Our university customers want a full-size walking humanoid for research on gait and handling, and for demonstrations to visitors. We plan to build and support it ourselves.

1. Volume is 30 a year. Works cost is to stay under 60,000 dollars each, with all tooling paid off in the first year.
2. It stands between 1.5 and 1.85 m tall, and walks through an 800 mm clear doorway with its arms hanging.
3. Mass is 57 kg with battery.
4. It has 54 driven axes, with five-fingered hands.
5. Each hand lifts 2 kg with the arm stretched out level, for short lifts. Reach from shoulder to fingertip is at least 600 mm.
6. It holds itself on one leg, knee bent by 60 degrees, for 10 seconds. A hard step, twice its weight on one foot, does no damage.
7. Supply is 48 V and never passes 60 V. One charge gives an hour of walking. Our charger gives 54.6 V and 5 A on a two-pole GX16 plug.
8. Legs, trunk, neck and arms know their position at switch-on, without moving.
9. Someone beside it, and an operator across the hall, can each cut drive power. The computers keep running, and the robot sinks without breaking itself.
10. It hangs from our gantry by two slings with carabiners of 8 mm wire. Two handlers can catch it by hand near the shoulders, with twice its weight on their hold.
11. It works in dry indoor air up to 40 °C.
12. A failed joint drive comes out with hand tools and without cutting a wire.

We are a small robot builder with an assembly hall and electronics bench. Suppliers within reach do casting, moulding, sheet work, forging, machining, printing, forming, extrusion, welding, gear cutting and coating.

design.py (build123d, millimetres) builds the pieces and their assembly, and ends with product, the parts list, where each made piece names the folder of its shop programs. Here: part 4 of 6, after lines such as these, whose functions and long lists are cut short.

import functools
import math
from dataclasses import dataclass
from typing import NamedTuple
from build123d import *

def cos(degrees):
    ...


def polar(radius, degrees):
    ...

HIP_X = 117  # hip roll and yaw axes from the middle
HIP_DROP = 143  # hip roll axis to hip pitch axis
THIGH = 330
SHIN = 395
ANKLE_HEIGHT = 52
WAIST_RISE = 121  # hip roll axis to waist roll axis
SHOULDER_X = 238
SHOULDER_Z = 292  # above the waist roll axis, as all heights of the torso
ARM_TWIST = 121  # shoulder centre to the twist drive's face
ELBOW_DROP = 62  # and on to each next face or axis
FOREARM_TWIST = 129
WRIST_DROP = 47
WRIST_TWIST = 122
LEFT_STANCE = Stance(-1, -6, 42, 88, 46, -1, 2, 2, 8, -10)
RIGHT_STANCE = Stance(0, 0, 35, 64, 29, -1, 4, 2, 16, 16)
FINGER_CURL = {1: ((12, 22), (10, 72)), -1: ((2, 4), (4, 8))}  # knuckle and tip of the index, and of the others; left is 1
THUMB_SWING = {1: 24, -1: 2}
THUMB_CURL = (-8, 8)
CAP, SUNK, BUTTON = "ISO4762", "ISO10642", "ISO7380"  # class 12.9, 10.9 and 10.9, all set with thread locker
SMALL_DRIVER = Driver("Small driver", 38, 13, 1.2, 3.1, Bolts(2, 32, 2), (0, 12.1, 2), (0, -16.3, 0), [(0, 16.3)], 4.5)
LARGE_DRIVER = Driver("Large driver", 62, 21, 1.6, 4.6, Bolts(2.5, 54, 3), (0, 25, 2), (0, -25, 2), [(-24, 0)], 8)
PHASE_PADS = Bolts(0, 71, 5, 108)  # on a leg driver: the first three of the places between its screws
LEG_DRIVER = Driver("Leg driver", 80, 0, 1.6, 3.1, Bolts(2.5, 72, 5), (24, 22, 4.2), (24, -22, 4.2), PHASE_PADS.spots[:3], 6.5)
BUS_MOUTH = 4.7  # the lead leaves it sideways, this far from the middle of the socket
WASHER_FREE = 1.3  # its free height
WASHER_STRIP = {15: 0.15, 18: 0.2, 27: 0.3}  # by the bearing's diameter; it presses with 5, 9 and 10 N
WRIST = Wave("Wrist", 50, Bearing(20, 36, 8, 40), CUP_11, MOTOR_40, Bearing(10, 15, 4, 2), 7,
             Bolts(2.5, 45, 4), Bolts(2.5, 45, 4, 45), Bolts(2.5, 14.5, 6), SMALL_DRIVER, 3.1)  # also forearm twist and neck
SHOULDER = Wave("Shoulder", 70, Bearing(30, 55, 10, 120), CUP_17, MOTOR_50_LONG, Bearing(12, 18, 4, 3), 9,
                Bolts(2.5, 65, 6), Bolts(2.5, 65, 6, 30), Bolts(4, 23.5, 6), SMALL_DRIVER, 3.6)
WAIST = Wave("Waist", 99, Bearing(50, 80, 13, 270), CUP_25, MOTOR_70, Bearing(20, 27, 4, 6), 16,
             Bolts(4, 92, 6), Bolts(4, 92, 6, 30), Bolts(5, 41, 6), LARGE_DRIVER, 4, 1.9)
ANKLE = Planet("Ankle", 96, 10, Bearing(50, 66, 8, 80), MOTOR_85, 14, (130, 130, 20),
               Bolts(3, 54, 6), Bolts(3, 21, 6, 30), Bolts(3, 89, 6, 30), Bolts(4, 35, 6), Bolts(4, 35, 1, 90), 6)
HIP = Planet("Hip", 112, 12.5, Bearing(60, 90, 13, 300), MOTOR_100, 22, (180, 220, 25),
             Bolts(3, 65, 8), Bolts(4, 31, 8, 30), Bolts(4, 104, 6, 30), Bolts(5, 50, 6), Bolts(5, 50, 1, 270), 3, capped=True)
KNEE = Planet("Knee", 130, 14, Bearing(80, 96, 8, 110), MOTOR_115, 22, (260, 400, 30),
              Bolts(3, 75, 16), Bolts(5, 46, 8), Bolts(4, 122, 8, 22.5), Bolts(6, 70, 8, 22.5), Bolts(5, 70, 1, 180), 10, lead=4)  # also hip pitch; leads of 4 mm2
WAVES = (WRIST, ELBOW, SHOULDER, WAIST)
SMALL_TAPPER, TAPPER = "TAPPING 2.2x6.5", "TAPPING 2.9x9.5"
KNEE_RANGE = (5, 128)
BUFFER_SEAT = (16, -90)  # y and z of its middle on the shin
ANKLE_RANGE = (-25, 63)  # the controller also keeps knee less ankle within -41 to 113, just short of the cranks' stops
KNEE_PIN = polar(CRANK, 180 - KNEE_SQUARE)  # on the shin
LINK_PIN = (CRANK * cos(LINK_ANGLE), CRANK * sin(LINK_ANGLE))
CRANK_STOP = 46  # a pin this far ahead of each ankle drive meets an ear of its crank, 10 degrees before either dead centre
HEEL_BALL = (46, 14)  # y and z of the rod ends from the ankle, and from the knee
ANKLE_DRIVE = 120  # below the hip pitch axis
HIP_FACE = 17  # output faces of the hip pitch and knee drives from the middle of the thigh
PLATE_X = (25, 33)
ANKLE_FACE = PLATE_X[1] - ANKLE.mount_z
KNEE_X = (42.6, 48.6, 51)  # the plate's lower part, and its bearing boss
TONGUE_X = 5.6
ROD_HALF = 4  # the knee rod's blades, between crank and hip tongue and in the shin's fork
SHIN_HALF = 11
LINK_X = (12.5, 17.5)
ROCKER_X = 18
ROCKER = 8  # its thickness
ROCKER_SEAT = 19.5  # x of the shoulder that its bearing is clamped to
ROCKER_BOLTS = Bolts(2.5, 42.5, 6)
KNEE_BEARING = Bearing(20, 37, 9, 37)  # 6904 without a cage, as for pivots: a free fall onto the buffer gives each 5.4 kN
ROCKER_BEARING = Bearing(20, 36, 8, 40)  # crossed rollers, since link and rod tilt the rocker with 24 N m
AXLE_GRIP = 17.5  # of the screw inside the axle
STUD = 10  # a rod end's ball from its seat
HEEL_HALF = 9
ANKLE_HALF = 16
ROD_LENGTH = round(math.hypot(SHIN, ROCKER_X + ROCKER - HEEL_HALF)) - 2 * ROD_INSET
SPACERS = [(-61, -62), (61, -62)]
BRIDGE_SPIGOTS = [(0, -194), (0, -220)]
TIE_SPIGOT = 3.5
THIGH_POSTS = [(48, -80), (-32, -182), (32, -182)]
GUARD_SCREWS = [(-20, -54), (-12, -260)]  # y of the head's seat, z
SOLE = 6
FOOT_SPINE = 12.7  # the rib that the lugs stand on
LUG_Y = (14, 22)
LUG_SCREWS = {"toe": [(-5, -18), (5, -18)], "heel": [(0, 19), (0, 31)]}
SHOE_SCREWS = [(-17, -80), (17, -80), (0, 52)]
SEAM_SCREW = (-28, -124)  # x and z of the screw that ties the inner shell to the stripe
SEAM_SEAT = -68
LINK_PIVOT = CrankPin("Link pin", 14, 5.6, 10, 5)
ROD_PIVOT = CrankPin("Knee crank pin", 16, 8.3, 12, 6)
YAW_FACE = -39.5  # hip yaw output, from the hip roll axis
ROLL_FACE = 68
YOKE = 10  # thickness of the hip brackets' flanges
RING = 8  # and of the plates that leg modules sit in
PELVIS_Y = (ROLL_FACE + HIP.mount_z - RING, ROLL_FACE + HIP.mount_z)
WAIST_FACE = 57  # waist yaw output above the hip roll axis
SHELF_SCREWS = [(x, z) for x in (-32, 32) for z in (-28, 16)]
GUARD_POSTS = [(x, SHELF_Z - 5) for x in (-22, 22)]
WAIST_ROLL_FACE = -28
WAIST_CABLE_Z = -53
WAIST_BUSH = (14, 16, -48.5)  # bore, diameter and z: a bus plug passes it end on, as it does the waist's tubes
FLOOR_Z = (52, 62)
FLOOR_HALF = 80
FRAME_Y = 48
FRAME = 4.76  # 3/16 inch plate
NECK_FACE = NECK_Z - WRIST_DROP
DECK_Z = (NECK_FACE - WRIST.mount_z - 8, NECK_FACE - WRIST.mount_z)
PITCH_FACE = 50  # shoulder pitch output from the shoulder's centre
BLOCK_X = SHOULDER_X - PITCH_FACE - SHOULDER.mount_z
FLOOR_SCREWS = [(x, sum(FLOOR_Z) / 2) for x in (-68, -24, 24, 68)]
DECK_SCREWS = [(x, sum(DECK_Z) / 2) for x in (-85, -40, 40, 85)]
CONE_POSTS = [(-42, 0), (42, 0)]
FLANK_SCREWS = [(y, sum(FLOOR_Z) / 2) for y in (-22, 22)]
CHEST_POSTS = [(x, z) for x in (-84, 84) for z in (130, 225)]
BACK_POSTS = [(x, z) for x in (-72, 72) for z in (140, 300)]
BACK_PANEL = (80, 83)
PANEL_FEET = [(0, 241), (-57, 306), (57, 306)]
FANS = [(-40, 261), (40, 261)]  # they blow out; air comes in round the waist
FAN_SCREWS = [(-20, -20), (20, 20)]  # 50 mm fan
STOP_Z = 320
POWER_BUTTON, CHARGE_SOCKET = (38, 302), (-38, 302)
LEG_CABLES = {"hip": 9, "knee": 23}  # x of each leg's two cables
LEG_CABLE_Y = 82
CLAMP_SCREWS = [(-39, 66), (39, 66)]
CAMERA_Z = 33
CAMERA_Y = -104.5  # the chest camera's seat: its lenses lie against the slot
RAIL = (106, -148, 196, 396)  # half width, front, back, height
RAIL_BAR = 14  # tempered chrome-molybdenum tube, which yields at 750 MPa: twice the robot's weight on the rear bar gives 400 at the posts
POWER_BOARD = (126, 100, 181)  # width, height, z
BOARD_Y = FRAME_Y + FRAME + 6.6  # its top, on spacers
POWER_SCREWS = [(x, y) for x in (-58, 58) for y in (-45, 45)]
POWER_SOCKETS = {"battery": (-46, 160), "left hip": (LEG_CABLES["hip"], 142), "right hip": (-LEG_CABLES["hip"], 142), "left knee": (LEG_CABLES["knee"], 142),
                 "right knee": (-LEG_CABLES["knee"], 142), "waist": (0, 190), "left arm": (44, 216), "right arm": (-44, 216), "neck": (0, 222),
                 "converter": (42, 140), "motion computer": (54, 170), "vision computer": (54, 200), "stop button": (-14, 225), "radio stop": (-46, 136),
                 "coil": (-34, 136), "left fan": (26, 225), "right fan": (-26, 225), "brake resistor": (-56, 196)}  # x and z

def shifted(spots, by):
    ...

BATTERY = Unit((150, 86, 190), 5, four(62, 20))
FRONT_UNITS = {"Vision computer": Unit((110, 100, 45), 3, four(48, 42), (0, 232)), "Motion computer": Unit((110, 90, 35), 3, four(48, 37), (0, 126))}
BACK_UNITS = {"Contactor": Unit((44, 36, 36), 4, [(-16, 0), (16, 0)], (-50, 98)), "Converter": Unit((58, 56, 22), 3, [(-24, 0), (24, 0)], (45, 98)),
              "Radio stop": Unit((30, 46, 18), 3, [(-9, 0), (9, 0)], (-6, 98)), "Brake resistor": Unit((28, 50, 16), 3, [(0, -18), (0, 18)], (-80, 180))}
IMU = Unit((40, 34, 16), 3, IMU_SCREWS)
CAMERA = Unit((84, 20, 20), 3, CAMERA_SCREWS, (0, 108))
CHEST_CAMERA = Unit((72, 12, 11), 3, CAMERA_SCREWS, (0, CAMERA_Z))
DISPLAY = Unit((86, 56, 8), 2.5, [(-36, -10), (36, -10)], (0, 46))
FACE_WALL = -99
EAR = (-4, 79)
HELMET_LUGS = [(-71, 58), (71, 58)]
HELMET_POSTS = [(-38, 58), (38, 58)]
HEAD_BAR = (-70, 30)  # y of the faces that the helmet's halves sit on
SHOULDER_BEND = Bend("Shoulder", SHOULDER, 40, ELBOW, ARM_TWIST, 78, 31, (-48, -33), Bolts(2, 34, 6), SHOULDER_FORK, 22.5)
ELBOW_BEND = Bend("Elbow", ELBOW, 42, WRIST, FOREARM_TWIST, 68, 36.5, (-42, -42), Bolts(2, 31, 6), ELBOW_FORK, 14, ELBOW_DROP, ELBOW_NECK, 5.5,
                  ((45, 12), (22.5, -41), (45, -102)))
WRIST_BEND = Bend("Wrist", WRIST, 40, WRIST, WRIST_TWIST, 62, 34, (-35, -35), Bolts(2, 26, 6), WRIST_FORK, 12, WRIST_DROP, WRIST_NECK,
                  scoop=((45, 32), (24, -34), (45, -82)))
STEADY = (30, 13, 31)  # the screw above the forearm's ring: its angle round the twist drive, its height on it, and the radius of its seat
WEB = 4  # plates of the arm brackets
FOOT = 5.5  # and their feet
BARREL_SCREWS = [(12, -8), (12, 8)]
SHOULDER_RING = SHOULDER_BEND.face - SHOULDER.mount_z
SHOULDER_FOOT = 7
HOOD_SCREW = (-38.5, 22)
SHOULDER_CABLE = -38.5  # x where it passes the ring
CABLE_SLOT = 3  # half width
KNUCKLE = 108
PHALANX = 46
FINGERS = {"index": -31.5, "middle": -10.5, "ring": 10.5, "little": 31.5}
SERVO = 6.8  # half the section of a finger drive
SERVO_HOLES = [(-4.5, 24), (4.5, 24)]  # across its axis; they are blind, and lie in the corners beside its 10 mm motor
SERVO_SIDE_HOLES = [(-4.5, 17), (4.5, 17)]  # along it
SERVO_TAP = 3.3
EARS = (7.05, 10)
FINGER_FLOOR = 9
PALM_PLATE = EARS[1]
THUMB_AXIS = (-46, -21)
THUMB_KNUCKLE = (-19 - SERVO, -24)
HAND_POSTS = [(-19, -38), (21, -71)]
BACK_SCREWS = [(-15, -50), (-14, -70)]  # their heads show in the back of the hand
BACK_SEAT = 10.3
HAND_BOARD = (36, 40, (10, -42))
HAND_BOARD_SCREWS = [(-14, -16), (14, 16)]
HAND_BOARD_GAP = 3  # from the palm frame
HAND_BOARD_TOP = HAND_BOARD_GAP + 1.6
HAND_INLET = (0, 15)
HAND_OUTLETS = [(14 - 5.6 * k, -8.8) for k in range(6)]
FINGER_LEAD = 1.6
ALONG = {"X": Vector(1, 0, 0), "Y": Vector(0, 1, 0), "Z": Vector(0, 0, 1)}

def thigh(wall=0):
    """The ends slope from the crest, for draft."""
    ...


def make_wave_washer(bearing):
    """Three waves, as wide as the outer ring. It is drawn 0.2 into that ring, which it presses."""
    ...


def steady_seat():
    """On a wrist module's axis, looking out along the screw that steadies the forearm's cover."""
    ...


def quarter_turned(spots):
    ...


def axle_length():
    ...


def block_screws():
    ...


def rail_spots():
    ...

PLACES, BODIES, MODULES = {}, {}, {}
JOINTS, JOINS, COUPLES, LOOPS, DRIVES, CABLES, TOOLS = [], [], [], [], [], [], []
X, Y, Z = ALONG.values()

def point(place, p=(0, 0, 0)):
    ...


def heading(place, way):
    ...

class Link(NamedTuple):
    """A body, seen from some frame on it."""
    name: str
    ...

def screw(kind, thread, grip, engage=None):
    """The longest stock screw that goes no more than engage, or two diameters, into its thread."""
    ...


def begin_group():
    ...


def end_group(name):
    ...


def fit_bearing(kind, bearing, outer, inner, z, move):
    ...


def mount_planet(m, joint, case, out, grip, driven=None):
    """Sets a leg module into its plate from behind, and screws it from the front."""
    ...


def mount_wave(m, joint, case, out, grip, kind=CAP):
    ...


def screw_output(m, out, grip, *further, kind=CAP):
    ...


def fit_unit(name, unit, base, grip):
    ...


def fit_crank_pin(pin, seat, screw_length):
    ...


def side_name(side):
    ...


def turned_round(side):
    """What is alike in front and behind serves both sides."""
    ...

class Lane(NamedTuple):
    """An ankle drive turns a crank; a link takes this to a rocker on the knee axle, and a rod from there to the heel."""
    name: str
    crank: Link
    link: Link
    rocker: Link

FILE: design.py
class Leg:
    def __init__(self, pelvis, side, pose):
        self.side, self.name = side, side_name(side)
        name = self.name
        yoke = pelvis.hinge(f"{name} hip roll", f"{name} hip yoke", (side * HIP_X, 0, 0), -Y * side, pose.hip_roll, (-25, 90))  # the inner thigh shell meets the waist drive 2 short of the inward end
        self.hip = yoke.hinge(f"{name} hip yaw", f"{name} hip", (0, 0, YAW_FACE), Z * side, pose.hip_yaw, (-60, 60)).at((0, 0, -YAW_FACE - HIP_DROP))
        self.thigh = self.hip.hinge(f"{name} hip pitch", f"{name} thigh", (0, 0, 0), -X, pose.hip_pitch, (-75, 90))
        self.shin = self.thigh.hinge(f"{name} knee", f"{name} shin", (0, 0, -THIGH), X, pose.knee, KNEE_RANGE)
        self.cross = self.shin.hinge(f"{name} ankle pitch", f"{name} ankle cross", (0, 0, -SHIN), -X, pose.ankle, ANKLE_RANGE)
        self.foot = self.cross.hinge(f"{name} ankle roll", f"{name} foot", (0, 0, 0), -Y * side, 0, (-25, 25))
        self.crank = self.thigh.hinge(f"{name} knee crank", f"{name} knee crank", (side * HIP_FACE, 0, 0), X, pose.knee).at((-side * HIP_FACE, 0, 0))
        self.rod = self.crank.hinge(f"{name} knee rod", f"{name} knee rod", (0, *KNEE_PIN), X, -pose.knee)
        LOOPS.append({"between": [self.rod.name, self.shin.name], "at": point(self.shin.place, (0, *KNEE_PIN)), "axis": heading(self.shin.place, X)})
        self.lanes = {way: self.lane(way, f"{name} {lane}", pose) for way, lane in ((-side, "inner"), (side, "outer"))}
        self.fit_hip(pelvis, yoke)
        self.stack_thigh()
        self.fit_guard()
        pitch, roll = (next(d for d in DRIVES if d["joint"] == f"{name} ankle {axis}") for axis in ("pitch", "roll"))
        for drive, other, gain in ((pitch, roll, 2), (roll, pitch, 2 * (HEEL_HALF + STUD) / math.hypot(*HEEL_BALL))):  # both motors work each axis
            drive |= {"with": other["joint"], "rated": round(drive["rated"] * gain, 1), "peak": round(drive["peak"] * gain, 1)}

    def lane(self, way, name, pose):
        middle, angle = way * sum(LINK_X) / 2, pose.knee - pose.ankle
        crank = self.thigh.hinge(f"{name} crank", f"{name} crank", (way * ANKLE_FACE, 0, -ANKLE_DRIVE), X, angle).at((-way * ANKLE_FACE, 0, 0))
        link = crank.hinge(f"{name} link", f"{name} link", (middle, *LINK_PIN), X, -angle).at((-middle, 0, 0))
        rocker = self.shin.hinge(f"{name} rocker", f"{name} rocker", (way * ROCKER_X, 0, 0), -X, pose.ankle).at((-way * ROCKER_X, 0, 0))
        LOOPS.append({"between": [link.name, rocker.name], "at": point(rocker.place, (middle, *LINK_PIN)), "axis": heading(rocker.place, X)})
        return Lane(name, crank, link, rocker)

    def fit_hip(self, pelvis, yoke):
        out = yoke.at((0, ROLL_FACE, 0), Y)
        mount_planet(HIP, f"{self.name} hip roll", pelvis.at((self.side * HIP_X, ROLL_FACE, 0), Y), out, RING)
        yoke.put("Hip yoke", -Y * 60)
        screw_output(HIP, out, YOKE - 5.2)
        out = self.hip.at((0, 0, HIP_DROP + YAW_FACE), Z, Y * self.side)
        mount_planet(HIP, f"{self.name} hip yaw", yoke.at((0, 0, YAW_FACE)), out, RING)
        self.hip.moved(turned_round(self.side)).put("Hip tongue", -Z * 30)
        screw_output(HIP, out, YOKE, -X * 120 * self.side)

    def stack_thigh(self):
        """Each half is built and pinned on the bench. They close on sliding fits, the knee axle and four spigots, and open again when five screws and a rod end are undone."""
        side, name = self.side, self.name
        out = self.hip.at((-side * HIP_FACE, 0, 0), -X * side, Y * side)
        journal = self.begin_half(-side, f"{name} hip pitch", out, None, f"{name} ankle roll")
        self.shin.at((-side * (KNEE_X[2] - KNEE_BEARING.width), 0, 0), -X * side).put("Axle cap", Z * 20, press=journal)
        self.fit_rocker(-side)
        self.thigh.takes([self.thigh.at((-PLATE_X[0], *spot), X).holds("Thigh spacer") for spot in SPACERS], X * side * 30)
        self.thigh.put("Thigh bridge", X * side * 40)
        tie = screw(CAP, 6, RING - TIE_SPIGOT)
        self.thigh.screws(tie, "X", -side * PLATE_X[1], -side, SPACERS + BRIDGE_SPIGOTS)
        self.fit_shell(-side)
        self.thigh.takes(end_group(f"{name} inner thigh"), -X * side * 14, -Z * 250)
        screw_output(KNEE, out, HIP_FACE - TONGUE_X - 6.2)

        out = self.crank.at((side * HIP_FACE, 0, 0), X * side, Vector(0, *KNEE_PIN))
        self.begin_half(side, f"{name} knee crank", out, f"{name} knee", f"{name} ankle pitch")
        out.put("Knee crank", -Z * 20)
        screw_output(KNEE, out, HIP_FACE - ROD_HALF - 6.4)
        axle = self.shin.at((side * KNEE_X[2], 0, 0), -X * side)
        axle.put("Knee axle", -Z * 110)
        self.fit_rocker(side)
        self.shin.at((side * SHIN_HALF, 0, 0), X * side).put("Short knee sleeve", -Z * 90)
        self.fit_shin()
        fit_crank_pin(ROD_PIVOT, self.crank.at((side * (ROD_HALF + 0.2), *KNEE_PIN), -X * side), 20)
        self.shin.at((-side * SHIN_HALF, 0, 0), -X * side).put("Short knee sleeve", Z * 50)
        self.thigh.takes(end_group(f"{name} outer thigh"), X * side * 70)
        self.thigh.screws(tie, "X", side * PLATE_X[1], side, SPACERS + BRIDGE_SPIGOTS)
        axle.screws(f"{CAP} M8x25", "Z", axle_length() - AXLE_GRIP, -1, [(0, 0)], -Z * 80)
        self.fit_shell(side)
        self.thigh.screws(SMALL_TAPPER, "Y", SEAM_SEAT, -1, [(side * SEAM_SCREW[0], SEAM_SCREW[1])])

    def begin_half(self, way, joint, out, driven, ankle_joint):
        """A thigh plate with its two drives, whose sockets lie toward the front."""
        lane, thigh = self.lanes[way], self.thigh
        begin_group()
        plate = thigh.moved(turned_round(way)).put("Thigh plate")
        thigh.at((way * PLATE_X[1], -CRANK_STOP, -ANKLE_DRIVE), -X * way).put("Dowel 6x14", Z * 20, press=plate)
        seat = (way * (KNEE_X[2] - KNEE_BEARING.width), 0, 0)
        race, journal = fit_bearing("Ball bearing", KNEE_BEARING, thigh.at((0, 0, -THIGH)).at(seat, X * way), self.shin.at(seat, X * way), 0, Z * 20)
        JOINS.append([race, plate, "press"])
        mount_planet(KNEE, joint, thigh.at((way * HIP_FACE, 0, 0), X * way, -Y), out, HIP_FACE + KNEE.mount_z - PLATE_X[0], driven)
        hub = lane.crank.at((way * ANKLE_FACE, 0, 0), X * way, Vector(0, *LINK_PIN))
        mount_planet(ANKLE, lane.crank.name, thigh.at((way * ANKLE_FACE, 0, -ANKLE_DRIVE), X * way, -Y), hub, RING - 3.2, ankle_joint)
        hub.put("Ankle crank", -Z * 20)
        screw_output(ANKLE, hub, ANKLE_FACE - ROCKER_X, kind=SUNK)
        return journal

    def fit_shell(self, way):
        name = self.lanes[way].name.capitalize()
        begin_group()
        shell = self.thigh.put(f"{name} thigh shell")
        self.thigh.put(f"{name} thigh carrier", -X * way * 110, glue=shell)
        for piece in ("front stripe", "back stripe", "knee cover") * (way == self.side):
            self.thigh.put(f"{self.name.capitalize()} {piece}", -X * way * 60, glue=shell)
        self.thigh.takes(end_group(f"{name.lower()} shell"), X * way * 120)
        self.thigh.screws(screw(CAP, 2.5, 3), "X", way * (PLATE_X[1] + 3), way, THIGH_POSTS)

    def fit_rocker(self, way):
        name, crank, link, rocker = self.lanes[way]
        hand, back = side_name(way).capitalize(), ROCKER_SEAT + ROCKER_BEARING.width
        self.shin.at((way * back, 0, 0), X * way).put("Long knee sleeve", -Z * 100)
        begin_group()
        copy = rocker.put(f"{hand} rocker")
        race = fit_bearing("Crossed roller", ROCKER_BEARING, rocker.at(z=X * way), self.shin.at(z=X * way), ROCKER_SEAT, Z * 20)[0]
        JOINS.append([race, copy, "glue"])
        retainer = rocker.at((way * back, 0, 0), X * way)
        retainer.put("Rocker retainer", Z * 20)
        retainer.screws(f"{SUNK} M2.5x8", "Z", 2, 1, ROCKER_BOLTS.spots)
        self.fit_ankle_rod(way)
        self.thigh.takes(end_group(f"{name} rocker set"), -X * way * 100)
        begin_group()
        bar = link.put(f"{hand} ankle link")
        for z in (0, ANKLE_DRIVE - THIGH):
            link.at((way * LINK_X[0], 0, z), X * way).put("Link bush", -Z * 20, press=bar)
        self.thigh.takes(end_group(f"{name} link set"), -X * way * 80)
        for owner in (crank, rocker):
            fit_crank_pin(LINK_PIVOT, owner.at((way * ROCKER_X, *LINK_PIN), -X * way), 12)

    def fit_ankle_rod(self, way):
        rocker, rod = self.lanes[way].rocker, Link(f"{self.lanes[way].name} rod", Location())
        top, low = Vector(way * (ROCKER_X + ROCKER + STUD), *HEEL_BALL), Vector(way * (HEEL_HALF + STUD), *HEEL_BALL)
        a, b = Vector(point(rocker.place, top)), Vector(point(self.foot.place, low))
        along, across = (b - a).normalized(), Vector(heading(rocker.place, X * way))
        across -= along * across.dot(along)
        JOINTS.append({"name": rod.name, "type": "ball", "on": rocker.name, "moves": rod.name, "at": list(a), "axis": heading(rocker.place, X)})
        LOOPS.append({"between": [rod.name, self.foot.name], "at": list(b), "type": "ball"})
        begin_group()
        rod.at((a + b) / 2 - along * ROD_LENGTH / 2, along, across).put("Ankle rod")
        for centre, inward, owner, spot in ((a, along, rocker, top), (b, -along, self.foot, low)):
            begin_group()
            rod.takes([rod.at(centre, across, inward).holds("Rod end eye"), owner.at(spot, X * way).holds("Rod end stud")])
            rod.at((a + b) / 2 - inward * (ROD_LENGTH / 2 + 4), inward, across.cross(along)).put("Lock nut", Z * 30)
            rod.takes(end_group(f"{rod.name} end on {owner.name}"), -inward * 30)
        rocker.takes(end_group(f"{rod.name} set"), X * way * 30)

    def fit_shin(self):
        begin_group()
        bar = self.rod.put("Knee rod")
        for z, piece in ((0, "Crank bush"), (-THIGH, "Rod bush")):
            self.rod.at((-ROD_HALF, 0, z), X).put(piece, Z * 20, press=bar)
        shin = self.shin.put("Shin", -Z * 90)
        self.shin.at((-SHIN_HALF, *KNEE_PIN), X).put("Knee pin", Z * 30, press=shin)
        self.shin.at((0, *BUFFER_SEAT)).put("Knee buffer", Y * 20, glue=shin)
        self.shin.takes(self.build_foot(), -Z * 50)
        self.shin.at((-ANKLE_HALF, 0, -SHIN), X).put("Ankle pin", Z * 45, press=shin)
        self.shin.takes(end_group(f"{self.name} shin set"), -X * self.side * 110)

    def build_foot(self):
        foot, low = self.foot, SOLE - ANKLE_HEIGHT
        begin_group()
        plate = foot.put("Foot plate")
        foot.at((0, 0, low)).put("Shoe", Z * 40)
        foot.screws(TAPPER, "Z", low + 3.2, -1, SHOE_SCREWS)
        begin_group()
        cross = self.cross.at(z=Y).put("Ankle cross")
        self.cross.at((-7.5, 0, 0), X).put("Cross bush", Z * 30, press=cross)
        for way, lug in ((-1, "Toe lug"), (1, "Heel lug")):
            begin_group()
            eye = foot.put(lug)
            foot.at((0, way * LUG_Y[0], 0), Y * way).put("Rod bush", -Z * 20, press=eye)
            foot.takes(end_group(f"{self.name} {lug.lower()}"), Y * way * 20)
        foot.takes(end_group(f"{self.name} ankle"), Z * 50)
        foot.screws(screw(SUNK, 4, FOOT_SPINE), "Z", low, -1, LUG_SCREWS["toe"] + LUG_SCREWS["heel"])
        foot.at((0, 0, -ANKLE_HEIGHT)).put("Sole", -Z * 20, glue=plate)
        return end_group(f"{self.name} foot set")

    def fit_guard(self):
        begin_group()
        guard = self.shin.put("Shin guard")
        self.shin.put("Guard rib", Y * 110, glue=guard)
        self.shin.put("Guard rim", Y * 110, glue=guard)
        self.shin.takes(end_group(f"{self.name} shin guard"), -Y * 22, (Z * 0.7 - Y) * 100)
        for y, z in GUARD_SCREWS:
            self.shin.screws("TAPPING 2.9x16", "Y", y, 1, [(0, z)], Y * 60, -Z * 60)


def fit_servo(joint, case, out, holes, floor, axis="X", way=1):
    """A finger drive, screwed to the floor beside it."""
    parts = [case.holds("Finger drive case"), out.holds("Finger drive output")]
    case.takes(parts, ALONG[axis] * way * 30)
    case.screws(screw(SUNK, 2, floor - SERVO, SERVO_TAP), axis, -way * floor, -way, holes)
    DRIVES.append({"joint": joint, "by": parts, "rated": 0.5, "peak": 1.1, "speed": 290})
    return parts[1]


def fit_key(seat, output):
    seat.at((0, -EARS[1], 0), Y).put("Finger key", Z * 25, press=output)


def build_digit(name, base, curl, covers=("Finger back", "Fingernail"), limits=(0, 100)):
    """Two drives and two links, built aside. base: the frame of the knuckle drive."""
    near = base.hinge(f"{name} knuckle", f"{name} base", (0, 0, 0), Y, curl[0], limits)
    far = near.hinge(f"{name} tip", f"{name} tip", (0, 0, -PHALANX), Y, curl[1], (0, 100))
    begin_group()
    link = near.put("Finger link")
    output = fit_servo(f"{name} tip", near.at((0, 0, -PHALANX)), far, SERVO_HOLES, FINGER_FLOOR)
    tip = far.put("Fingertip", -Z * 25)
    fit_key(far, output)
    parts = [base.holds("Finger drive case"), near.holds("Finger drive output")]
    base.takes(parts, Z * 25)
    DRIVES.append(DRIVES[-1] | {"joint": f"{name} knuckle", "by": parts})
    fit_key(near, parts[1])
    far.put("Touch pad", -X * 15, glue=tip)
    near.put(covers[0], X * 25, glue=link)
    far.put(covers[1], X * 25, glue=tip)
    wire_digit(base, near, far)
    return end_group(name)


def build_hand(wrist, side):
    """wrist: the hand's link, its axes those of the upright robot."""
    name, hand = side_name(side), side_name(side).capitalize()
    back = X * side
    palm = wrist.put(f"{hand} palm frame", -Z * 30)
    wrist.at(x=back).screws(screw(CAP, WRIST.output.thread, FOOT), "Z", -FOOT, -1, WRIST.screws)
    leads = []
    for finger, y in FINGERS.items():
        base, floor = wrist.at((0, y, -KNUCKLE), Z, back), PALM_PLATE
        curl = FINGER_CURL[side][finger != "index"]
        if finger == "index":
            root = wrist.at((0, y, PHALANX - KNUCKLE), Z, back)
            carrier = root.hinge(f"{name} index spread", f"{name} index carrier", (0, 0, 0), -back, 0, (0, 20))
            base, floor = carrier.at((0, 0, -PHALANX)), EARS[1]
            begin_group()
            carrier.put("Index carrier")
        base.takes(build_digit(f"{name} {finger}", base, curl), X * 30)
        base.screws(screw(SUNK, 2, floor - SERVO, SERVO_TAP), "X", -floor, -1, SERVO_HOLES)
        if finger == "index":
            hang_digit(f"{name} index spread", root.at(x=-Y), carrier.at(x=-Y), "Y", SERVO_SIDE_HOLES)
            leads.append(wrist.via((side * 12, -20, -58)) + root.via((12, 0, 18), (SERVO, 0, 18)))
        leads.insert(0, wrist.via((side * 11, -24, -63)) * (finger == "index") + base.via((12, 0, 24), (SERVO, 0, 24)))
    root = wrist.at((0, *THUMB_AXIS))
    swing = root.hinge(f"{name} thumb swing", f"{name} thumb root", (0, 0, 0), -Z * side, THUMB_SWING[side], (0, 95))
    begin_group()
    swing.put("Thumb root")
    base = swing.at((0, *THUMB_KNUCKLE), Z, -Y)
    base.takes(build_digit(f"{name} thumb", base, THUMB_CURL, ("Thumb base cover", "Thumb tip cover"), (-70, 30)), X * 30)
    base.screws(screw(CAP, 2, -THUMB_KNUCKLE[0] - SERVO - 9.5, SERVO_TAP), "X", THUMB_KNUCKLE[0] + 9.5, -1, SERVO_HOLES)
    JOINTS[-1]["after"] = {f"{name} thumb knuckle": -30}  # else its tip meets the index
    hang_digit(f"{name} thumb swing", root.at(z=Y, x=back), swing.at(z=Y, x=back), "X", SERVO_HOLES)
    leads.append(root.via((side * 12, 24, 0), (side * SERVO, 24, 0)))
    cable(1.4, root.via((0, 11, SERVO), (0, 11, 14)), swing.via((0, -12, 14), (0, -16, 24), (0, THUMB_KNUCKLE[0], 24), (0, THUMB_KNUCKLE[0], THUMB_KNUCKLE[1] + 32)))
    wire_hand(name, wrist, side, leads)
    board = wrist.at((-side * SERVO, *HAND_BOARD[2]), back, Y * side)
    board.takes([board.at((*spot, 0)).holds("Short spacer") for spot in HAND_BOARD_SCREWS], Z * 30)
    board.put("Hand thermal pad", Z * 30, glue=palm)
    board.at((0, 0, HAND_BOARD_GAP)).put("Hand board", Z * 30)
    board.screws(screw(CAP, 2, HAND_BOARD_TOP), "Z", HAND_BOARD_TOP, 1, HAND_BOARD_SCREWS)
    wrist.put(f"{hand} hand back", back * 40)
    wrist.screws(screw(CAP, 2, BACK_SEAT + SERVO), "X", side * BACK_SEAT, side, BACK_SCREWS)
    wrist.put(f"{hand} palm cover", -back * 40)
    wrist.screws("TAPPING 2.9x13", "X", -side * (PALM_PLATE + 2), -side, HAND_POSTS)
    TOOLS.append({"on": palm, "at": point(wrist.place, (-side * 40, 0, -KNUCKLE)), "payload_kg": 2})


def hang_digit(joint, case, out, axis, holes):
    """Keys a third drive into the digit that is on the bench, and screws that drive to the palm."""
    parts = [case.holds("Finger drive case"), out.holds("Finger drive output")]
    case.takes(parts, Z * 25)
    DRIVES.append(DRIVES[-1] | {"joint": joint, "by": parts})
    fit_key(out, parts[1])
    case.takes(end_group(f"{joint} set"), ALONG[axis] * 45)
    case.screws(screw(SUNK, 2, PALM_PLATE - SERVO, SERVO_TAP), axis, -PALM_PLATE, -1, holes)


def fit_barrel(bend, joint, barrel, fork, cover):
    """Hangs a bend drive under a twist drive. barrel and fork: the two links, in the frame of the bend."""
    m = bend.drive
    barrel.put(f"{bend.name} barrel bracket", -Z * 30)
    barrel.screws(screw(CAP, m.output.thread, FOOT), "Z", bend.drop - FOOT, -1, m.screws)
    mount_wave(m, joint, barrel.at((-bend.face, 0, 0), X), fork.at((-bend.face, 0, 0), X, Z), bend.plate, SUNK)
    for way, half in ((1, "A"), (-1, "B")):
        barrel.put(f"{cover} cover {half}", Y * way * 50)
        barrel.screws(screw(SUNK, 2, bend.half - bend.back - bend.plate), "X", bend.half, 1, [(way * y, z) for y, z in BARREL_SCREWS])


def fit_fork(bend, joint, fork, below, cover):
    """Screws a fork with the next twist drive to a bend drive, and closes its covers."""
    outside = -bend.face - WEB
    begin_group()
    fork.put(f"{bend.name} fork bracket")
    mount_wave(bend.twist, joint, fork.at((0, 0, -bend.length), Z, Y), below, *((FOOT, SUNK) if bend is SHOULDER_BEND else (FOOT - 2.7, CAP)))
    fork.takes(end_group(f"{joint} fork"), -X * 90)
    fork.screws(screw(CAP, bend.drive.output.thread, WEB), "X", outside, -1, quarter_turned(bend.drive.screws))
    first = fork.put(f"{cover} cover A", -X * 70)
    fork.screws(f"{CAP} M2x6", "X", outside - 2.5, -1, bend.cheek_bolts.spots)
    if bend is ELBOW_BEND:
        MODULES[joint][1].moved(steady_seat()).screws(screw(CAP, 2, STEADY[2] - bend.twist.od / 2), "Z", STEADY[2], 1, [(0, 0)])
    second = fork.put(f"{cover} cover B", X * 70)
    way = -1 if cover == "Left upper arm" else 1
    fork.screws(SMALL_TAPPER, "Y", way * (bend.lug + 2), way, bend.lug_spots)
    for side, half in ((-1, first), (1, second)):
        fork.at((0, 0, bend.rows[0][0])).moved(turned_round(side)).put(f"{bend.name} trim ring", -Z * 20, glue=half)


def build_arm(chest, side, pose):
    name = side_name(side)
    outward, turned_over = turned_round(side), Rot(0, 90 - 90 * side, 0)
    shoulder = chest.hinge(f"{name} shoulder pitch", f"{name} shoulder", (side * SHOULDER_X, 0, SHOULDER_Z), -X, pose.shoulder_pitch, (-60, 170))
    upper = shoulder.hinge(f"{name} shoulder roll", f"{name} upper arm", (0, 0, 0), -Y * side, pose.shoulder_roll, (-10, 120))
    elbow = upper.hinge(f"{name} arm twist", f"{name} elbow barrel", (0, 0, -ARM_TWIST), Z * side, 0, (-90, 90))
    fore = elbow.hinge(f"{name} elbow", f"{name} forearm", (0, 0, -ELBOW_DROP), -X, pose.elbow, (0, 120))
    barrel = fore.hinge(f"{name} forearm twist", f"{name} wrist barrel", (0, 0, -FOREARM_TWIST), Z * side, 0, (-90, 90))
    wrist = barrel.hinge(f"{name} wrist bend", f"{name} wrist", (0, 0, -WRIST_DROP), -X, pose.wrist, (-45, 45))
    hand = wrist.hinge(f"{name} wrist twist", f"{name} hand", (0, 0, -WRIST_TWIST), Z * side, pose.wrist_twist, (-90, 90))

    begin_group()
    root, hub = chest.at((0, 0, SHOULDER_Z)).moved(turned_over), shoulder.moved(turned_over)
    root.at((BLOCK_X, 0, 0)).put("Shoulder block")
    mount_wave(SHOULDER, f"{name} shoulder pitch", root.at((SHOULDER_X - PITCH_FACE, 0, 0), -X), hub.at((-PITCH_FACE, 0, 0), -X), YOKE)
    chest.at((0, 0, SHOULDER_Z)).moved(outward).put("Shoulder cone", X * 80)
    root.screws("TAPPING 2.9x16", "X", BLOCK_X - YOKE, -1, CONE_POSTS)
    bracket = hub.put("Shoulder bracket", X * 30)
    hub.at((SHOULDER_CABLE, SHOULDER_RING, 0), -Y).put("Shoulder cable bush", Z * 25, glue=bracket)
    hub.screws(screw(CAP, SHOULDER.output.thread, SHOULDER_FOOT), "X", SHOULDER_FOOT - PITCH_FACE, 1, SHOULDER.screws)
    face = (0, SHOULDER_BEND.face, 0)
    mount_wave(SHOULDER, f"{name} shoulder roll", hub.at(face, -Y), upper.at(face, -Y, Z), 6)
    for way, half in ((-1, "front"), (1, "back")):
        hub.put(f"Shoulder hood {half}", Y * way * 60)
        hub.screws(screw(CAP, 2.5, 3), "Y", SHOULDER_RING - 3 + way * 6, way, [(HOOD_SCREW[0], way * HOOD_SCREW[1])])
    fit_fork(SHOULDER_BEND, f"{name} arm twist", upper.at(x=-Y), elbow.moved(outward), f"{name.capitalize()} upper arm")
    cable(SHOULDER.lead, through_shaft(f"{name} shoulder pitch"), hub.via((SHOULDER_CABLE, 2, 0), (SHOULDER_CABLE, -18, 0), (-31, -26, 6)),
          socket(f"{name} shoulder roll", 1, (0, 33, 0), (-27, 19, 0))[::-1])
    above = f"{name} arm twist"
    wire_twist(SHOULDER_BEND, f"{name} shoulder roll", above, upper.at(x=-Y))
    for bend, joint, twist, links, cover in ((ELBOW_BEND, f"{name} elbow", f"{name} forearm twist", (elbow, fore, barrel), "Forearm"),
                                             (WRIST_BEND, f"{name} wrist bend", f"{name} wrist twist", (barrel, wrist, hand), "Cuff")):
        drum, fork = links[0].at((0, 0, -bend.drop)).moved(outward), links[1].moved(outward)
        fit_barrel(bend, joint, drum, fork, bend.name)
        fit_fork(bend, twist, fork, links[2].moved(outward), cover)
        wire_bend(bend, above, joint, drum)
        wire_twist(bend, joint, twist, fork)
        above = twist
    build_hand(hand, side)
    chest.takes(end_group(f"{name} arm"), X * side * 80)
    for way in (-1, 1):
        chest.screws(screw(BUTTON, 4, FRAME), "Y", way * (FRAME_Y + FRAME), way, [spot for spot in block_screws() if spot[0] * side > 0])


def fit_rail(chest):
    """A welded frame on four posts. The lifting eyes may change places with the blanking screws of the rear posts, where the turning head clears them."""
    half, front, rear, height = RAIL
    top = height + RAIL_BAR / 2 + 0.5
    begin_group()
    bars = [chest.at((-half, front, height), -Z, Y).put("Rail side"), chest.at((-half, front, height)).put("Rail end", Z * 20),
            chest.at((half, front, height), Z, Y).put("Rail side", Z * 20), chest.at((half, rear, height), Z, -X).put("Rail end", Z * 20)]
    JOINS.extend([a, b, "weld"] for a in bars[::2] for b in bars[1::2])
    for spot, bar in zip(rail_spots(), bars[::2] * 2):
        chest.at((*spot, DECK_Z[1])).put("Rail post", -Z * 30, weld=bar)
    chest.takes(end_group("rail"), Z * 120)
    chest.screws(screw(CAP, 6, DECK_Z[1] - DECK_Z[0]), "Z", DECK_Z[0], -1, rail_spots())
    chest.takes([chest.at((*spot, top)).moved(Rot(0, 0, 30)).holds("Eye bolt") for spot in rail_spots()[:2]], Z * 30)
    chest.screws(f"{BUTTON} M6x10", "Z", top, 1, rail_spots()[2:])


def build_head(chest):
    upside_down = Rot(180, 0, 0)  # the neck is a wrist, upside down
    neck = chest.hinge("neck yaw", "neck", (0, 0, NECK_FACE), Z, 0, (-60, 60))  # while the lifting eyes are in the front posts, the controller keeps it within 30
    head = neck.hinge("neck pitch", "head", (0, 0, WRIST_DROP), X, 0, (-25, 25))
    begin_group()
    deck = chest.put("Neck deck")
    mount_wave(WRIST, "neck yaw", chest.at((0, 0, NECK_FACE), -Z), neck.at(z=-Z), DECK_Z[1] - DECK_Z[0] - 2.7)
    chest.at((0, 0, DECK_Z[1])).put("Neck collar", Z * 80, glue=deck)
    for hand in ("Left", "Right"):
        chest.put(f"{hand} rail saddle", Z * 70, glue=deck)
    fit_rail(chest)
    barrel, fork = neck.at((0, 0, WRIST_DROP)).moved(upside_down), head.moved(upside_down)
    fit_barrel(WRIST_BEND, "neck pitch", barrel, fork, "Neck")
    chest.takes(end_group("neck"), Z * 40)
    for way in (-1, 1):
        chest.screws(screw(BUTTON, 4, FRAME), "Y", way * (FRAME_Y + FRAME), way, DECK_SCREWS)

    begin_group()
    head.put("Head frame")
    for piece, unit in (("Depth camera", CAMERA), ("Display", DISPLAY)):
        fit_unit(piece, unit, head.at((unit.seat[0], FACE_WALL, unit.seat[1]), -Y), 4)
    fork.put("Wrist fork bracket", Z * 20)
    fork.screws("TAPPING 2.2x9.5", "Z", WRIST_BEND.seat + FOOT - 2.7, 1, WRIST.mount.spots)
    fork.takes(end_group("head frame"), -X * 120)
    fork.screws(screw(CAP, WRIST.output.thread, WEB), "X", -WRIST_BEND.face - WEB, -1, quarter_turned(WRIST.screws))
    begin_group()
    left = head.put("Left helmet front")
    right = head.put("Right helmet front", -X * 40, glue=left)
    panel = head.put("Face panel", -Y * 40, glue=left)
    JOINS.append([panel, right, "glue"])
    head.put("Visor", -Y * 40, glue=panel)
    for way, shell in ((-1, right), (1, left)):
        head.at((way * 78, *EAR), X * way).put("Microphone", Z * 20, glue=shell)
    head.takes(end_group("face"), -Y * 170)
    head.screws("TAPPING 2.9x13", "Y", HEAD_BAR[0] + 6, 1, HELMET_LUGS)
    head.put("Helmet back", Y * 60)
    head.screws(TAPPER, "Y", HEAD_BAR[1] + 3, 1, HELMET_POSTS)
    wire_head(chest, barrel, fork, head)

def build_robot():
    stands = RIGHT_STANCE
    height = ANKLE_HEIGHT + SHIN * cos(stands.knee - stands.hip_pitch) + THIGH * cos(stands.hip_pitch) + HIP_DROP
    pelvis = Link("pelvis", Pos(0, 0, height))
    waist = pelvis.hinge("waist yaw", "waist", (0, 0, WAIST_FACE), Z, 0, (-45, 45)).at((0, 0, WAIST_RISE - WAIST_FACE))
    chest = waist.hinge("waist roll", "torso", (0, 0, 0), Y, 0, (-15, 15))
    skin_y = FRAME_Y + FRAME

    pelvis.put("Pelvis plate")
    fit_unit("Inertial unit", IMU, pelvis.at((0, PELVIS_Y[1], 32), Y), RING)
    pelvis.put("Pelvis shelf", -Y * 30)
    pelvis.screws(screw(CAP, 6, RING), "Y", PELVIS_Y[1], 1, SHELF_SCREWS)
    out = waist.at((0, 0, WAIST_FACE - WAIST_RISE), -Z)
    mount_wave(WAIST, "waist yaw", pelvis.at((0, 0, WAIST_FACE), -Z), out, YOKE)
    bracket = waist.put("Waist bracket", Z * 30)
    waist.at((0, WAIST_ROLL_FACE, WAIST_BUSH[2]), -Y).put("Waist cable bush", Z * 20, glue=bracket)
    screw_output(WAIST, out, 7)
    for side, stance in ((1, LEFT_STANCE), (-1, RIGHT_STANCE)):
        wire_leg(Leg(pelvis, side, stance), pelvis, chest)
    pelvis.put("Pelvis guard", -Y * 40)
    pelvis.screws(screw(CAP, 3, 4), "Y", -62, -1, GUARD_POSTS)

    begin_group()
    chest.put("Torso floor")
    fit_unit("Battery", BATTERY, chest.at((0, 0, FLOOR_Z[1])), FLOOR_Z[1] - FLOOR_Z[0])
    out = waist.at((0, WAIST_ROLL_FACE, 0), Y)
    mount_wave(WAIST, "waist roll", chest.at((0, WAIST_ROLL_FACE, 0), Y), out, YOKE)
    chest.takes(end_group("torso base"), Y * 6, Z * 100)
    screw_output(WAIST, out, RING)
    for way, plate, units in ((-1, "Front frame", FRONT_UNITS), (1, "Back frame", BACK_UNITS)):
        begin_group()
        chest.at((0, max(way * FRAME_Y, way * skin_y), 0), -Y).put(plate)
        for piece, unit in units.items():
            fit_unit(piece, unit, chest.at((unit.seat[0], way * skin_y, unit.seat[1]), Y * way), FRAME)
        chest.takes(end_group(plate.lower()), Y * way * 30)
        chest.screws(screw(CAP, 5, FRAME), "Y", way * skin_y, way, FLOOR_SCREWS)
    board = chest.at((0, skin_y, POWER_BOARD[2]), Y, -X)
    board.takes([board.at((*spot, 0)).holds("Long spacer") for spot in POWER_SCREWS], Z * 20)
    board.at((0, 0, 5)).put("Power board", Z * 20)
    board.screws(screw(CAP, 3, 6.6, 5.5), "Z", 6.6, 1, POWER_SCREWS)
    chest.put("Cable clamp", Y * 40)
    chest.screws(screw(CAP, 3, 4, FRAME), "Y", skin_y + 4, 1, CLAMP_SCREWS)
    build_head(chest)
    for side in (1, -1):
        chest.put(f"{side_name(side).capitalize()} flank cover", X * side * 140)
        chest.screws(screw(CAP, 3, 4), "X", side * (FLOOR_HALF + 4), side, FLANK_SCREWS)
    build_arm(chest, 1, LEFT_STANCE)
    build_arm(chest, -1, RIGHT_STANCE)

    begin_group()
    left = chest.put("Left chest carrier")
    right = chest.put("Right chest carrier", -X * 30, glue=left)
    fit_unit("Chest camera", CHEST_CAMERA, chest.at((0, CAMERA_Y, CAMERA_Z), -Y), 4)
    JOINS.append([chest.put("Chest shell", -Y * 130, glue=left), right, "glue"])
    chest.takes(end_group("chest"), -Y * 150)
    chest.screws("TAPPING 2.9x13", "Y", -FRAME_Y, 1, CHEST_POSTS)
    begin_group()
    chest.put("Back carrier")
    for x, z in FANS:
        chest.at((x, BACK_PANEL[1], z), Y).put("Fan", Z * 30)
        chest.screws("TAPPING 2.9x16", "Y", BACK_PANEL[1] + 10, 1, shifted(FAN_SCREWS, (x, z)))
    chest.at((0, BACK_PANEL[1], STOP_Z), Y).put("Stop button", Z * 40)
    chest.at((0, BACK_PANEL[0], STOP_Z), -Y).put("Stop button nut", Z * 40)
    for piece, (x, z), way in (("Power button", POWER_BUTTON, 1), ("Charge socket", CHARGE_SOCKET, -1)):
        chest.at((x, BACK_PANEL[way > 0], z), Y).put(piece, Z * way * 40)
        chest.at((x, BACK_PANEL[way < 0], z), -Y * way).put("Panel nut", Z * 40)
    chest.takes(end_group("back panel"), Y * 60)
    chest.screws(screw(CAP, 3, 3.5, 4.5), "Y", skin_y + 3.5, 1, PANEL_FEET)
    begin_group()
    carrier = chest.put("Back shell carrier")
    chest.put("Back shell", Y * 130, glue=carrier)
    chest.takes(end_group("back"), Y * 130)
    chest.screws(screw(CAP, 3, 3.5, 4.5), "Y", skin_y + 3.5, 1, BACK_POSTS)
    wire_torso(pelvis, waist, chest)
    wire_motors()


def copies(piece, shape):
    return [place * shape for place in PLACES[piece]]


# ---------------------------------------------------------------- cables
def cable(d, *runs, bend=3.2, finish="black rubber"):
    """A cable through the corners of its runs, each rounded to so many diameters as bend says, or as far as there is room."""
    bodies, points = zip(*(corner for run in runs for corner in run))
    legs = [b - a for a, b in zip(points, points[1:])]
    turns = [0, *(math.tan(math.radians(a.get_angle(b)) / 2) for a, b in zip(legs, legs[1:])), 0]
    radii = [leg.length / max(a + b, 1e-6) for leg, a, b in zip(legs, turns, turns[1:])]
    stops = [(bodies[0], points[0], legs[0])]
    for k in range(1, len(legs)):
        reach = turns[k] * min(bend * d, radii[k - 1], radii[k])
        stops += [(bodies[k], points[k] - legs[k - 1].normalized() * reach, legs[k - 1]), (bodies[k], points[k] + legs[k].normalized() * reach, legs[k])]
    stops.append((bodies[-1], points[-1], legs[-1]))
    stops = [a for a, b in zip(stops, stops[1:]) if (b[1] - a[1]).length > 0.5] + stops[-1:]
    CABLES.append({"d": d, "finish": finish, "through": [[body, [round(v, 2) for v in p], [round(v, 4) for v in way.normalized()]] for body, p, way in stops]})


def twin_lead(d, link, apart, *corners):
    for way, finish in ((-1, "red rubber"), (1, "black rubber")):
        cable(d, link.at(apart * way * 0.55 * d).via(*corners), finish=finish)


def socket(joint, way, *lead):
    """A driver's inlet on +y or its outlet on -y, and corners beyond it, which count from the middle between the two."""
    m, case, out = MODULES[joint]
    top, (x, y, z) = case.at((0, 0, m.board_z + m.driver.thickness)), m.driver.inlet
    u, v, w = m.driver.inlet if way > 0 else m.driver.outlet
    sideways = m.driver is LARGE_DRIVER or m.driver is SMALL_DRIVER and way > 0
    return top.via((u, v + way * BUS_MOUTH * sideways, w)) + top.at((x, 0, z)).via(*lead)


def outlet(name, y, up=0):
    """From a socket of the power board back to y."""
    x, z = POWER_SOCKETS[name]
    return (x, BOARD_Y, z + up), (x, y, z + up)


def through_shaft(joint):
    """From a strain wave module's outlet into its hollow shaft, along the far wall."""
    m = MODULES[joint][0]
    return socket(joint, -1, (0, 2.4 + m.driver.outlet[1], 3.8), (0, beside_axis(m, m.lead), 3.8))


def beside_axis(m, d):
    return (m.tube - 1 - d) / 2 - 0.1


def wire_motors():
    """The leads are soldered to the driver. An arm, neck or waist motor has one flat lead for its phases and thermistor; a leg motor has three, and a pair.
    At hip and knee the three come over the driver's rim, and the pair is potted in its slot in the end plate."""
    for m, case, out in MODULES.values():
        if m in WAVES:
            cable(2.4, case.via(*((*m.driver.leads[0], z) for z in (m.wall_z - 1, m.board_z))), finish="red rubber")
            continue
        (phases, pair), end, top = m.lead_slots, m.coil_z + m.motor.length, m.board_z + m.driver.thickness + m.lead / 2
        ways = [[(r, end), (r, m.board_z)] for r in (PHASE_PADS.pcd / 2, pair.inner)]
        if m.slotted:
            ways = [[(phases.outer, end), (phases.inner + 2.5, top + 1.6), (PHASE_PADS.pcd / 2 - 1, top + 0.3)],
                    [(pair.outer, end), (pair.outer - 2, m.wall_z + 1.5), (pair.inner + 2, m.wall_z + 1.5), (pair.inner, m.board_z)]]
        for d, slots, way in zip((m.lead, 1), m.lead_slots, ways):
            for angle in slots.angles:
                cable(d, case.via(*((*polar(r, angle), z) for r, z in way)), finish="red rubber")


def down_barrel(bend, barrel, x, y, lane, end):
    """From the twist drive above, along the slot in the barrel bracket."""
    top = bend.drive.od / 2 + 10
    return barrel.via((x, y, top), (end, lane, top))


def wire_bend(bend, above, joint, barrel):
    m, case, out = MODULES[above]
    x, y, z = (barrel.place.inverse() * case.place * Pos(0, beside_axis(m, m.lead), 0)).position
    lane, plug = y / beside_axis(m, m.lead) * (CABLE_SLOT - m.lead / 2 - 0.2), bend.drive.board_z + SMALL_DRIVER.thickness + SMALL_DRIVER.inlet[2] - bend.face
    cable(m.lead, through_shaft(above), down_barrel(bend, barrel, x, y, lane, plug), barrel.via((plug, lane, SMALL_DRIVER.inlet[1] + BUS_MOUTH)))


def down_fork(bend, fork, d):
    """From the bend drive's output, round the fork bracket and into its slot."""
    outside = -bend.face - WEB - (2.7 if bend is SHOULDER_BEND else 2.4)
    return fork.via((outside, 0, beside_axis(bend.drive, d)), (outside, 0, -bend.drive.flange / 2 - 9))


def wire_twist(bend, above, joint, fork):
    d = bend.drive.lead
    cable(d, through_shaft(above), down_fork(bend, fork, d), socket(joint, 1, (0, bend.face - 4, 0))[::-1], bend=3)


def wire_digit(base, near, far):
    """Loops over the knuckles lead to the next drive and to the touch sensor."""
    cable(1.4, base.via((SERVO, 0, 4), (13.5, 0, 3)), near.via((11, 0, -6.5), (2, 0, -8.5), (0, 0, 32 - PHALANX)))
    cable(1, near.at((0, 0, -PHALANX)).via((SERVO, 0, 2), (15, 0, 2)), far.via((15, 0, -5), (3, 0, -8.5), (-1, 0, -17), (-6, 0, -25)))


def wire_hand(name, wrist, side, drives):
    """drives: the lead's last corners at each drive that the hand board feeds."""
    y, z = HAND_BOARD[2]
    top, joint, mouth = side * (HAND_BOARD_TOP - SERVO), f"{name} wrist twist", z + HAND_INLET[1] + BUS_MOUTH
    plug = top + side * 1.7, y + HAND_INLET[0]
    cable(WRIST.lead, through_shaft(joint), MODULES[joint][1].via((0, beside_axis(WRIST, WRIST.lead) - 0.2, 30)), wrist.via((0, 0, -7), (*plug, mouth + 5.5), (*plug, mouth)))
    for spot, run in zip(shifted(HAND_OUTLETS, (y, z)), drives):
        cable(FINGER_LEAD, wrist.via((top, *spot), (side * 12, *spot)), run)


def wire_leg(leg, pelvis, chest):
    """Two flat cables, 5 x 12: one to the three hip drives, and one past them to the ankle and knee drives.
    Both cross the roll joint well above its axis, are tied on the yoke's inner side, and hang from there to the thigh in a loop for yaw and pitch."""
    side, name = leg.side, leg.name
    roll, yaw, pitch, inner, outer, knee = (f"{name} {joint}" for joint in ("hip roll", "hip yaw", "hip pitch", "inner crank", "outer crank", "knee crank"))
    (near, far), y, lane = (side * x for x in LEG_CABLES.values()), LEG_CABLE_Y, LEG_DRIVER.inlet[0]
    yoke, loop = MODULES[yaw][1].at((0, 0, -YAW_FACE)), -side * 106
    cable(5, chest.via(*outlet(f"{name} hip", y), (near, y, 20), (side * 16, 66, -34)),
          pelvis.via((side * 20, 140, 55), (side * 45, 132, -60)), socket(roll, 1, (0, 60, 0))[::-1], bend=8)
    cable(5, socket(roll, -1, (0, -76, 0)), pelvis.via((side * HIP_X + lane, 80, 76)), socket(yaw, 1, (0, 50, 0), (0, 50, 50))[::-1])

    def hip_loop(y):
        return (yoke.via((-side * 61, y, 30), (-side * 61, y, -16)) + leg.hip.via((-side * 63, y, 90), (loop, y + 90, 86), (loop, y + 90, 48))
                + leg.thigh.via((loop, y + 4, 58)))

    cable(5, socket(yaw, -1, (0, -52, 0), (-lane - side * 44, -56, 8)), hip_loop(-26), socket(pitch, side, (0, side * 42, 0))[::-1])
    cable(5, chest.via(*outlet(f"{name} knee", y), (far, y, 20), (side * 30, 64, -34)), pelvis.via((side * 34, 150, 60), (side * 84, 128, 72), (side * 78, 34, 56)),
          yoke.via((0, 22, 66), (0, -8, 30)), hip_loop(-13), leg.thigh.via((-side * 84, -11, 37), (-side * 84.4, 5, 4), (-side * 83.9, 2, -46)),
          socket(inner, side, (0, side * 42, 0))[::-1])
    cable(5, socket(inner, -side, (0, -side * 42, 0)), leg.thigh.via((-side * 58, -14, -198), (-side * 53, -54, -200), (0, -67, -200), (side * 53, -55, -200), (side * 58, -14, -198)),
          socket(outer, side, (0, side * 42, 0))[::-1])
    cable(5, socket(outer, -side, (0, -side * 44, 0)), socket(knee, side, (0, side * 44, 0))[::-1])


def wire_head(chest, barrel, fork, head):
    wire_bend(WRIST_BEND, "neck yaw", "neck pitch", barrel)
    cable(WRIST.lead, chest.via(*outlet("neck", 72), (26, 72, 244), (32, 72, 268), (32, -27, 280)), socket("neck yaw", 1, (0, 27, 0), (0, 27, 30))[::-1])
    back = WRIST_BEND.back + WRIST_BEND.plate - 1.3
    cable(2.4, chest.via((0, -70, 282), (0, -70, 292), (0, 1.6, 292), (0, 1.6, DECK_Z[1] + 20)), down_barrel(WRIST_BEND, barrel, 0, -1.6, -1.6, back),
          barrel.via((back, -1, -1)), down_fork(WRIST_BEND, fork, 2.4), fork.via((-WRIST_BEND.face, 0, WRIST_BEND.seat + 3), (0, 0, WRIST_BEND.seat + 3)),
          head.via((0, 0, CAMERA.seat[1]), (0, FACE_WALL, CAMERA.seat[1])))
    cable(2, head.via((3, FACE_WALL, CAMERA.seat[1] - 2), (3, -80, CAMERA.seat[1] - 2), (0, -45, 80), (0, -45, 40), (0, FACE_WALL, 40)))
    for side in (-1, 1):
        twin_lead(1, head, Z, (side * 78, *EAR), (side * 50, *EAR), (side * 3, -70, CAMERA.seat[1] + 3), (side * 3, FACE_WALL, CAMERA.seat[1] + 3))


def wire_torso(pelvis, waist, chest):
    battery = -BATTERY.size[0] / 2
    cable(7, chest.via((battery, 20, 100), (-104, 20, 100), (-104, 72, 100), (-72, 72, 100)), finish="red rubber")
    cable(7, chest.via(*outlet("battery", 82, -8), (-50, 82, 116)), finish="red rubber")
    cable(7, chest.via(*outlet("battery", 82, 8), (-106, 74, 168), (-106, 20, 168), (battery, 20, 168)))
    twin_lead(2.4, chest, Z, *outlet("brake resistor", 76), (-80, 76, 196), (-80, FRAME_Y + FRAME + 16, 196))
    twin_lead(2.4, chest, Z, (-battery, 20, 90), (100, 20, 90), (100, 64, 90), (74, 64, 90))  # converter
    twin_lead(2.4, chest, X, *outlet("converter", 70), (42, 68, 126))
    cable(4, chest.via(*outlet("motion computer", 74), (102, 74, 170), (102, -76, 150), (55, -76, 150)))
    cable(3, chest.via(*outlet("vision computer", 74), (102, 74, 200), (102, -76, 200), (55, -76, 200)))
    cable(4, chest.via((-55, -76, 150), (-72, -76, 150), (-72, -76, 200), (-55, -76, 200)), finish="blue rubber")  # Ethernet
    cable(3, chest.via((0, CAMERA_Y, CAMERA_Z + 3), (0, -72, CAMERA_Z + 3), (-40, -72, 62), (-64, -90, 90), (-64, -90, 240), (-55, -90, 250)))  # chest camera
    twin_lead(1.6, chest, X, *outlet("stop button", 72), (-14, 72, 256), (0, 66, 272), (0, 14, 272), (0, 14, STOP_Z), (0, BACK_PANEL[1] - 28, STOP_Z))
    for (x, z), y, d in ((POWER_BUTTON, BACK_PANEL[1] - 26, 1.6), (CHARGE_SOCKET, BACK_PANEL[0] - 7.5, 2.4)):
        twin_lead(d, chest, X, (x, y, z), (x, -36, z), (1.15 * x, -36, 266), (1.15 * x, 32, 266), (1.15 * x, 32, FLOOR_Z[1] + BATTERY.size[2]))
    cable(3, chest.via(*outlet("radio stop", 72), (-6, 68, 134), (-6, 62, 121)))
    twin_lead(1.6, chest, X, *outlet("coil", 68), (-34, 62, 116))
    for x, z in FANS:
        twin_lead(1.2, chest, X, *outlet(f"{side_name(x)} fan", 76), (0.65 * x, 76, 200), (0.8 * x, 96, 200), (0.8 * x, BACK_PANEL[1] + 5, z - 25))
    cable(4, chest.via(*outlet("waist", 84), (0, 84, 52)), socket("waist roll", -1, (0, -42, 0))[::-1])
    cable(4, socket("waist roll", 1, (0, 50, 0), (0, 50, 29), (0, 18, 14), (0, -1, 14)), waist.via((0, -50, 1), (0, -50, WAIST_CABLE_Z), (0, 3, WAIST_CABLE_Z), (0, 3, -80)),
          socket("waist yaw", 1, (0, 42, 0), (0, 42, 45), (0, -3, 45))[::-1])
    cable(WRIST.lead, socket("waist yaw", -1, (0, -38, 0), (0, -46, 18)), pelvis.via((0, 88, -48), (0, 88, 15)))  # inertial unit
    for side in (-1, 1):
        name = side_name(side)
        cable(WAIST.lead, chest.via(*outlet(f"{name} arm", 73), (side * 58, 70, 260), (side * 58, 20, 264)),
              socket(f"{name} shoulder pitch", 1, (0, 30, 0), (0, 30, 30))[::-1])


# ---------------------------------------------------------------- bill of materials
AL_6061, AL_7075, ALLOY_STEEL, SPRING_STEEL, ABS, NYLON = "aluminium 6061-T6", "aluminium 7075-T6", "alloy steel 42CrMo4", "spring steel", "ABS", "PA12"
STAINLESS = "stainless steel 304"
WHITE, BLACK, ANODISED, BARE, BLACKENED = "white paint", "black paint", "black anodised", "aluminium", "blackened steel"
PITCH = {2: 0.4, 2.5: 0.45, 3: 0.5, 4: 0.7, 5: 0.8, 6: 1, 8: 1.25, 16: 1}
FINGER_DRIVE = "finger servo actuator 24 V, 10 mm coreless motor with right-angle gear train, encoder, CAN driver and powered sensor port, 1.1 N m peak"  # built to order
ROD_END = "studded rod end M8, male, high-angle ball 16"
STOP_BUTTON = "miniature latching mushroom stop switch for emergency stop, 16 mm bushing, 30 mm head, 1 NC"


def made(folder, material, finish):
    return {"folder": folder, "material": material, "finish": finish}


def bought(name, material, finish, grams, threads=None):
    return {"bought": name, "material": material, "finish": finish, "grams": grams} | ({"threads": threads} if threads else {})


def bearing_ring(kind, bearing, share):
    return bought(f"{kind} bearing {bearing.size.replace('x', ' x ')}, sealed", "bearing steel", "ground steel", round(bearing.grams * share, 1))


def wave_washer(bearing):
    strip = WASHER_STRIP[bearing.od]
    name = f"wave washer for a {bearing.od} mm bearing bore, 3 waves, strip {strip}, free height {WASHER_FREE}"
    return bought(name, SPRING_STEEL, "blued steel", round(0.00785 * make_wave_washer(bearing).volume, 2)) | {"flexible": True}


def dowel(d, length):
    return bought(f"hardened dowel pin {d} m6 x {length}, steel, ISO 8734", "hardened steel", "ground steel", round(0.0061 * d * d * length, 1))


def bush(d, length, grams):
    return bought(f"wrapped composite bush {d} x {d + 2} x {length}", "mild steel strip with sintered bronze and PTFE lining", "tin-plated steel", grams)


def thread(d, start, end, male=False):
    return {"male": male, "d": d, "pitch": PITCH[d], "from": list(start), "to": list(end)}


def tapped_holes(pattern, z=0, depth=None):
    return [thread(pattern.thread, (*spot, z), (*spot, z + (depth or 2.6 * pattern.thread))) for spot in pattern.spots]


def motor_name(m):
    return f"frameless torque motor {m.motor.od} x {m.motor.stack}, bore {m.motor.bore}, {m.motor.rated} N m, wound for {m.motor.rpm} rpm at 48 V"


def wave_name(m):
    return f"strain wave reducer, {m.gear.series} hollow-shaft cup component set {m.gear.size}, {m.gear.ratio} to 1, {m.gear.rated} N m"


def planet_name(m):
    return f"planetary reducer, two-stage gear set {m.gear_od}, {m.ratio} to 1, {round(m.peak)} N m peak"


SERVO_THREADS = ([thread(2, (-SERVO, y, z), (SERVO_TAP - SERVO, y, z)) for y, z in SERVO_HOLES]
                 + [thread(2, (x, -SERVO, z), (x, SERVO_TAP - SERVO, z)) for x, z in SERVO_SIDE_HOLES])


def fist(name, share):
    curls = {f"{name} {finger} {joint}": angle * share for finger in FINGERS for joint, angle in (("knuckle", 24 if finger == "index" else 60), ("tip", 25))}
    return curls | {f"{name} thumb tip": 25 * share}


def leg(name, hip, knee):
    """A leg's pitch joints, with the sole kept level."""
    return {f"{name} hip pitch": hip, f"{name} knee": knee, f"{name} ankle pitch": knee - hip}
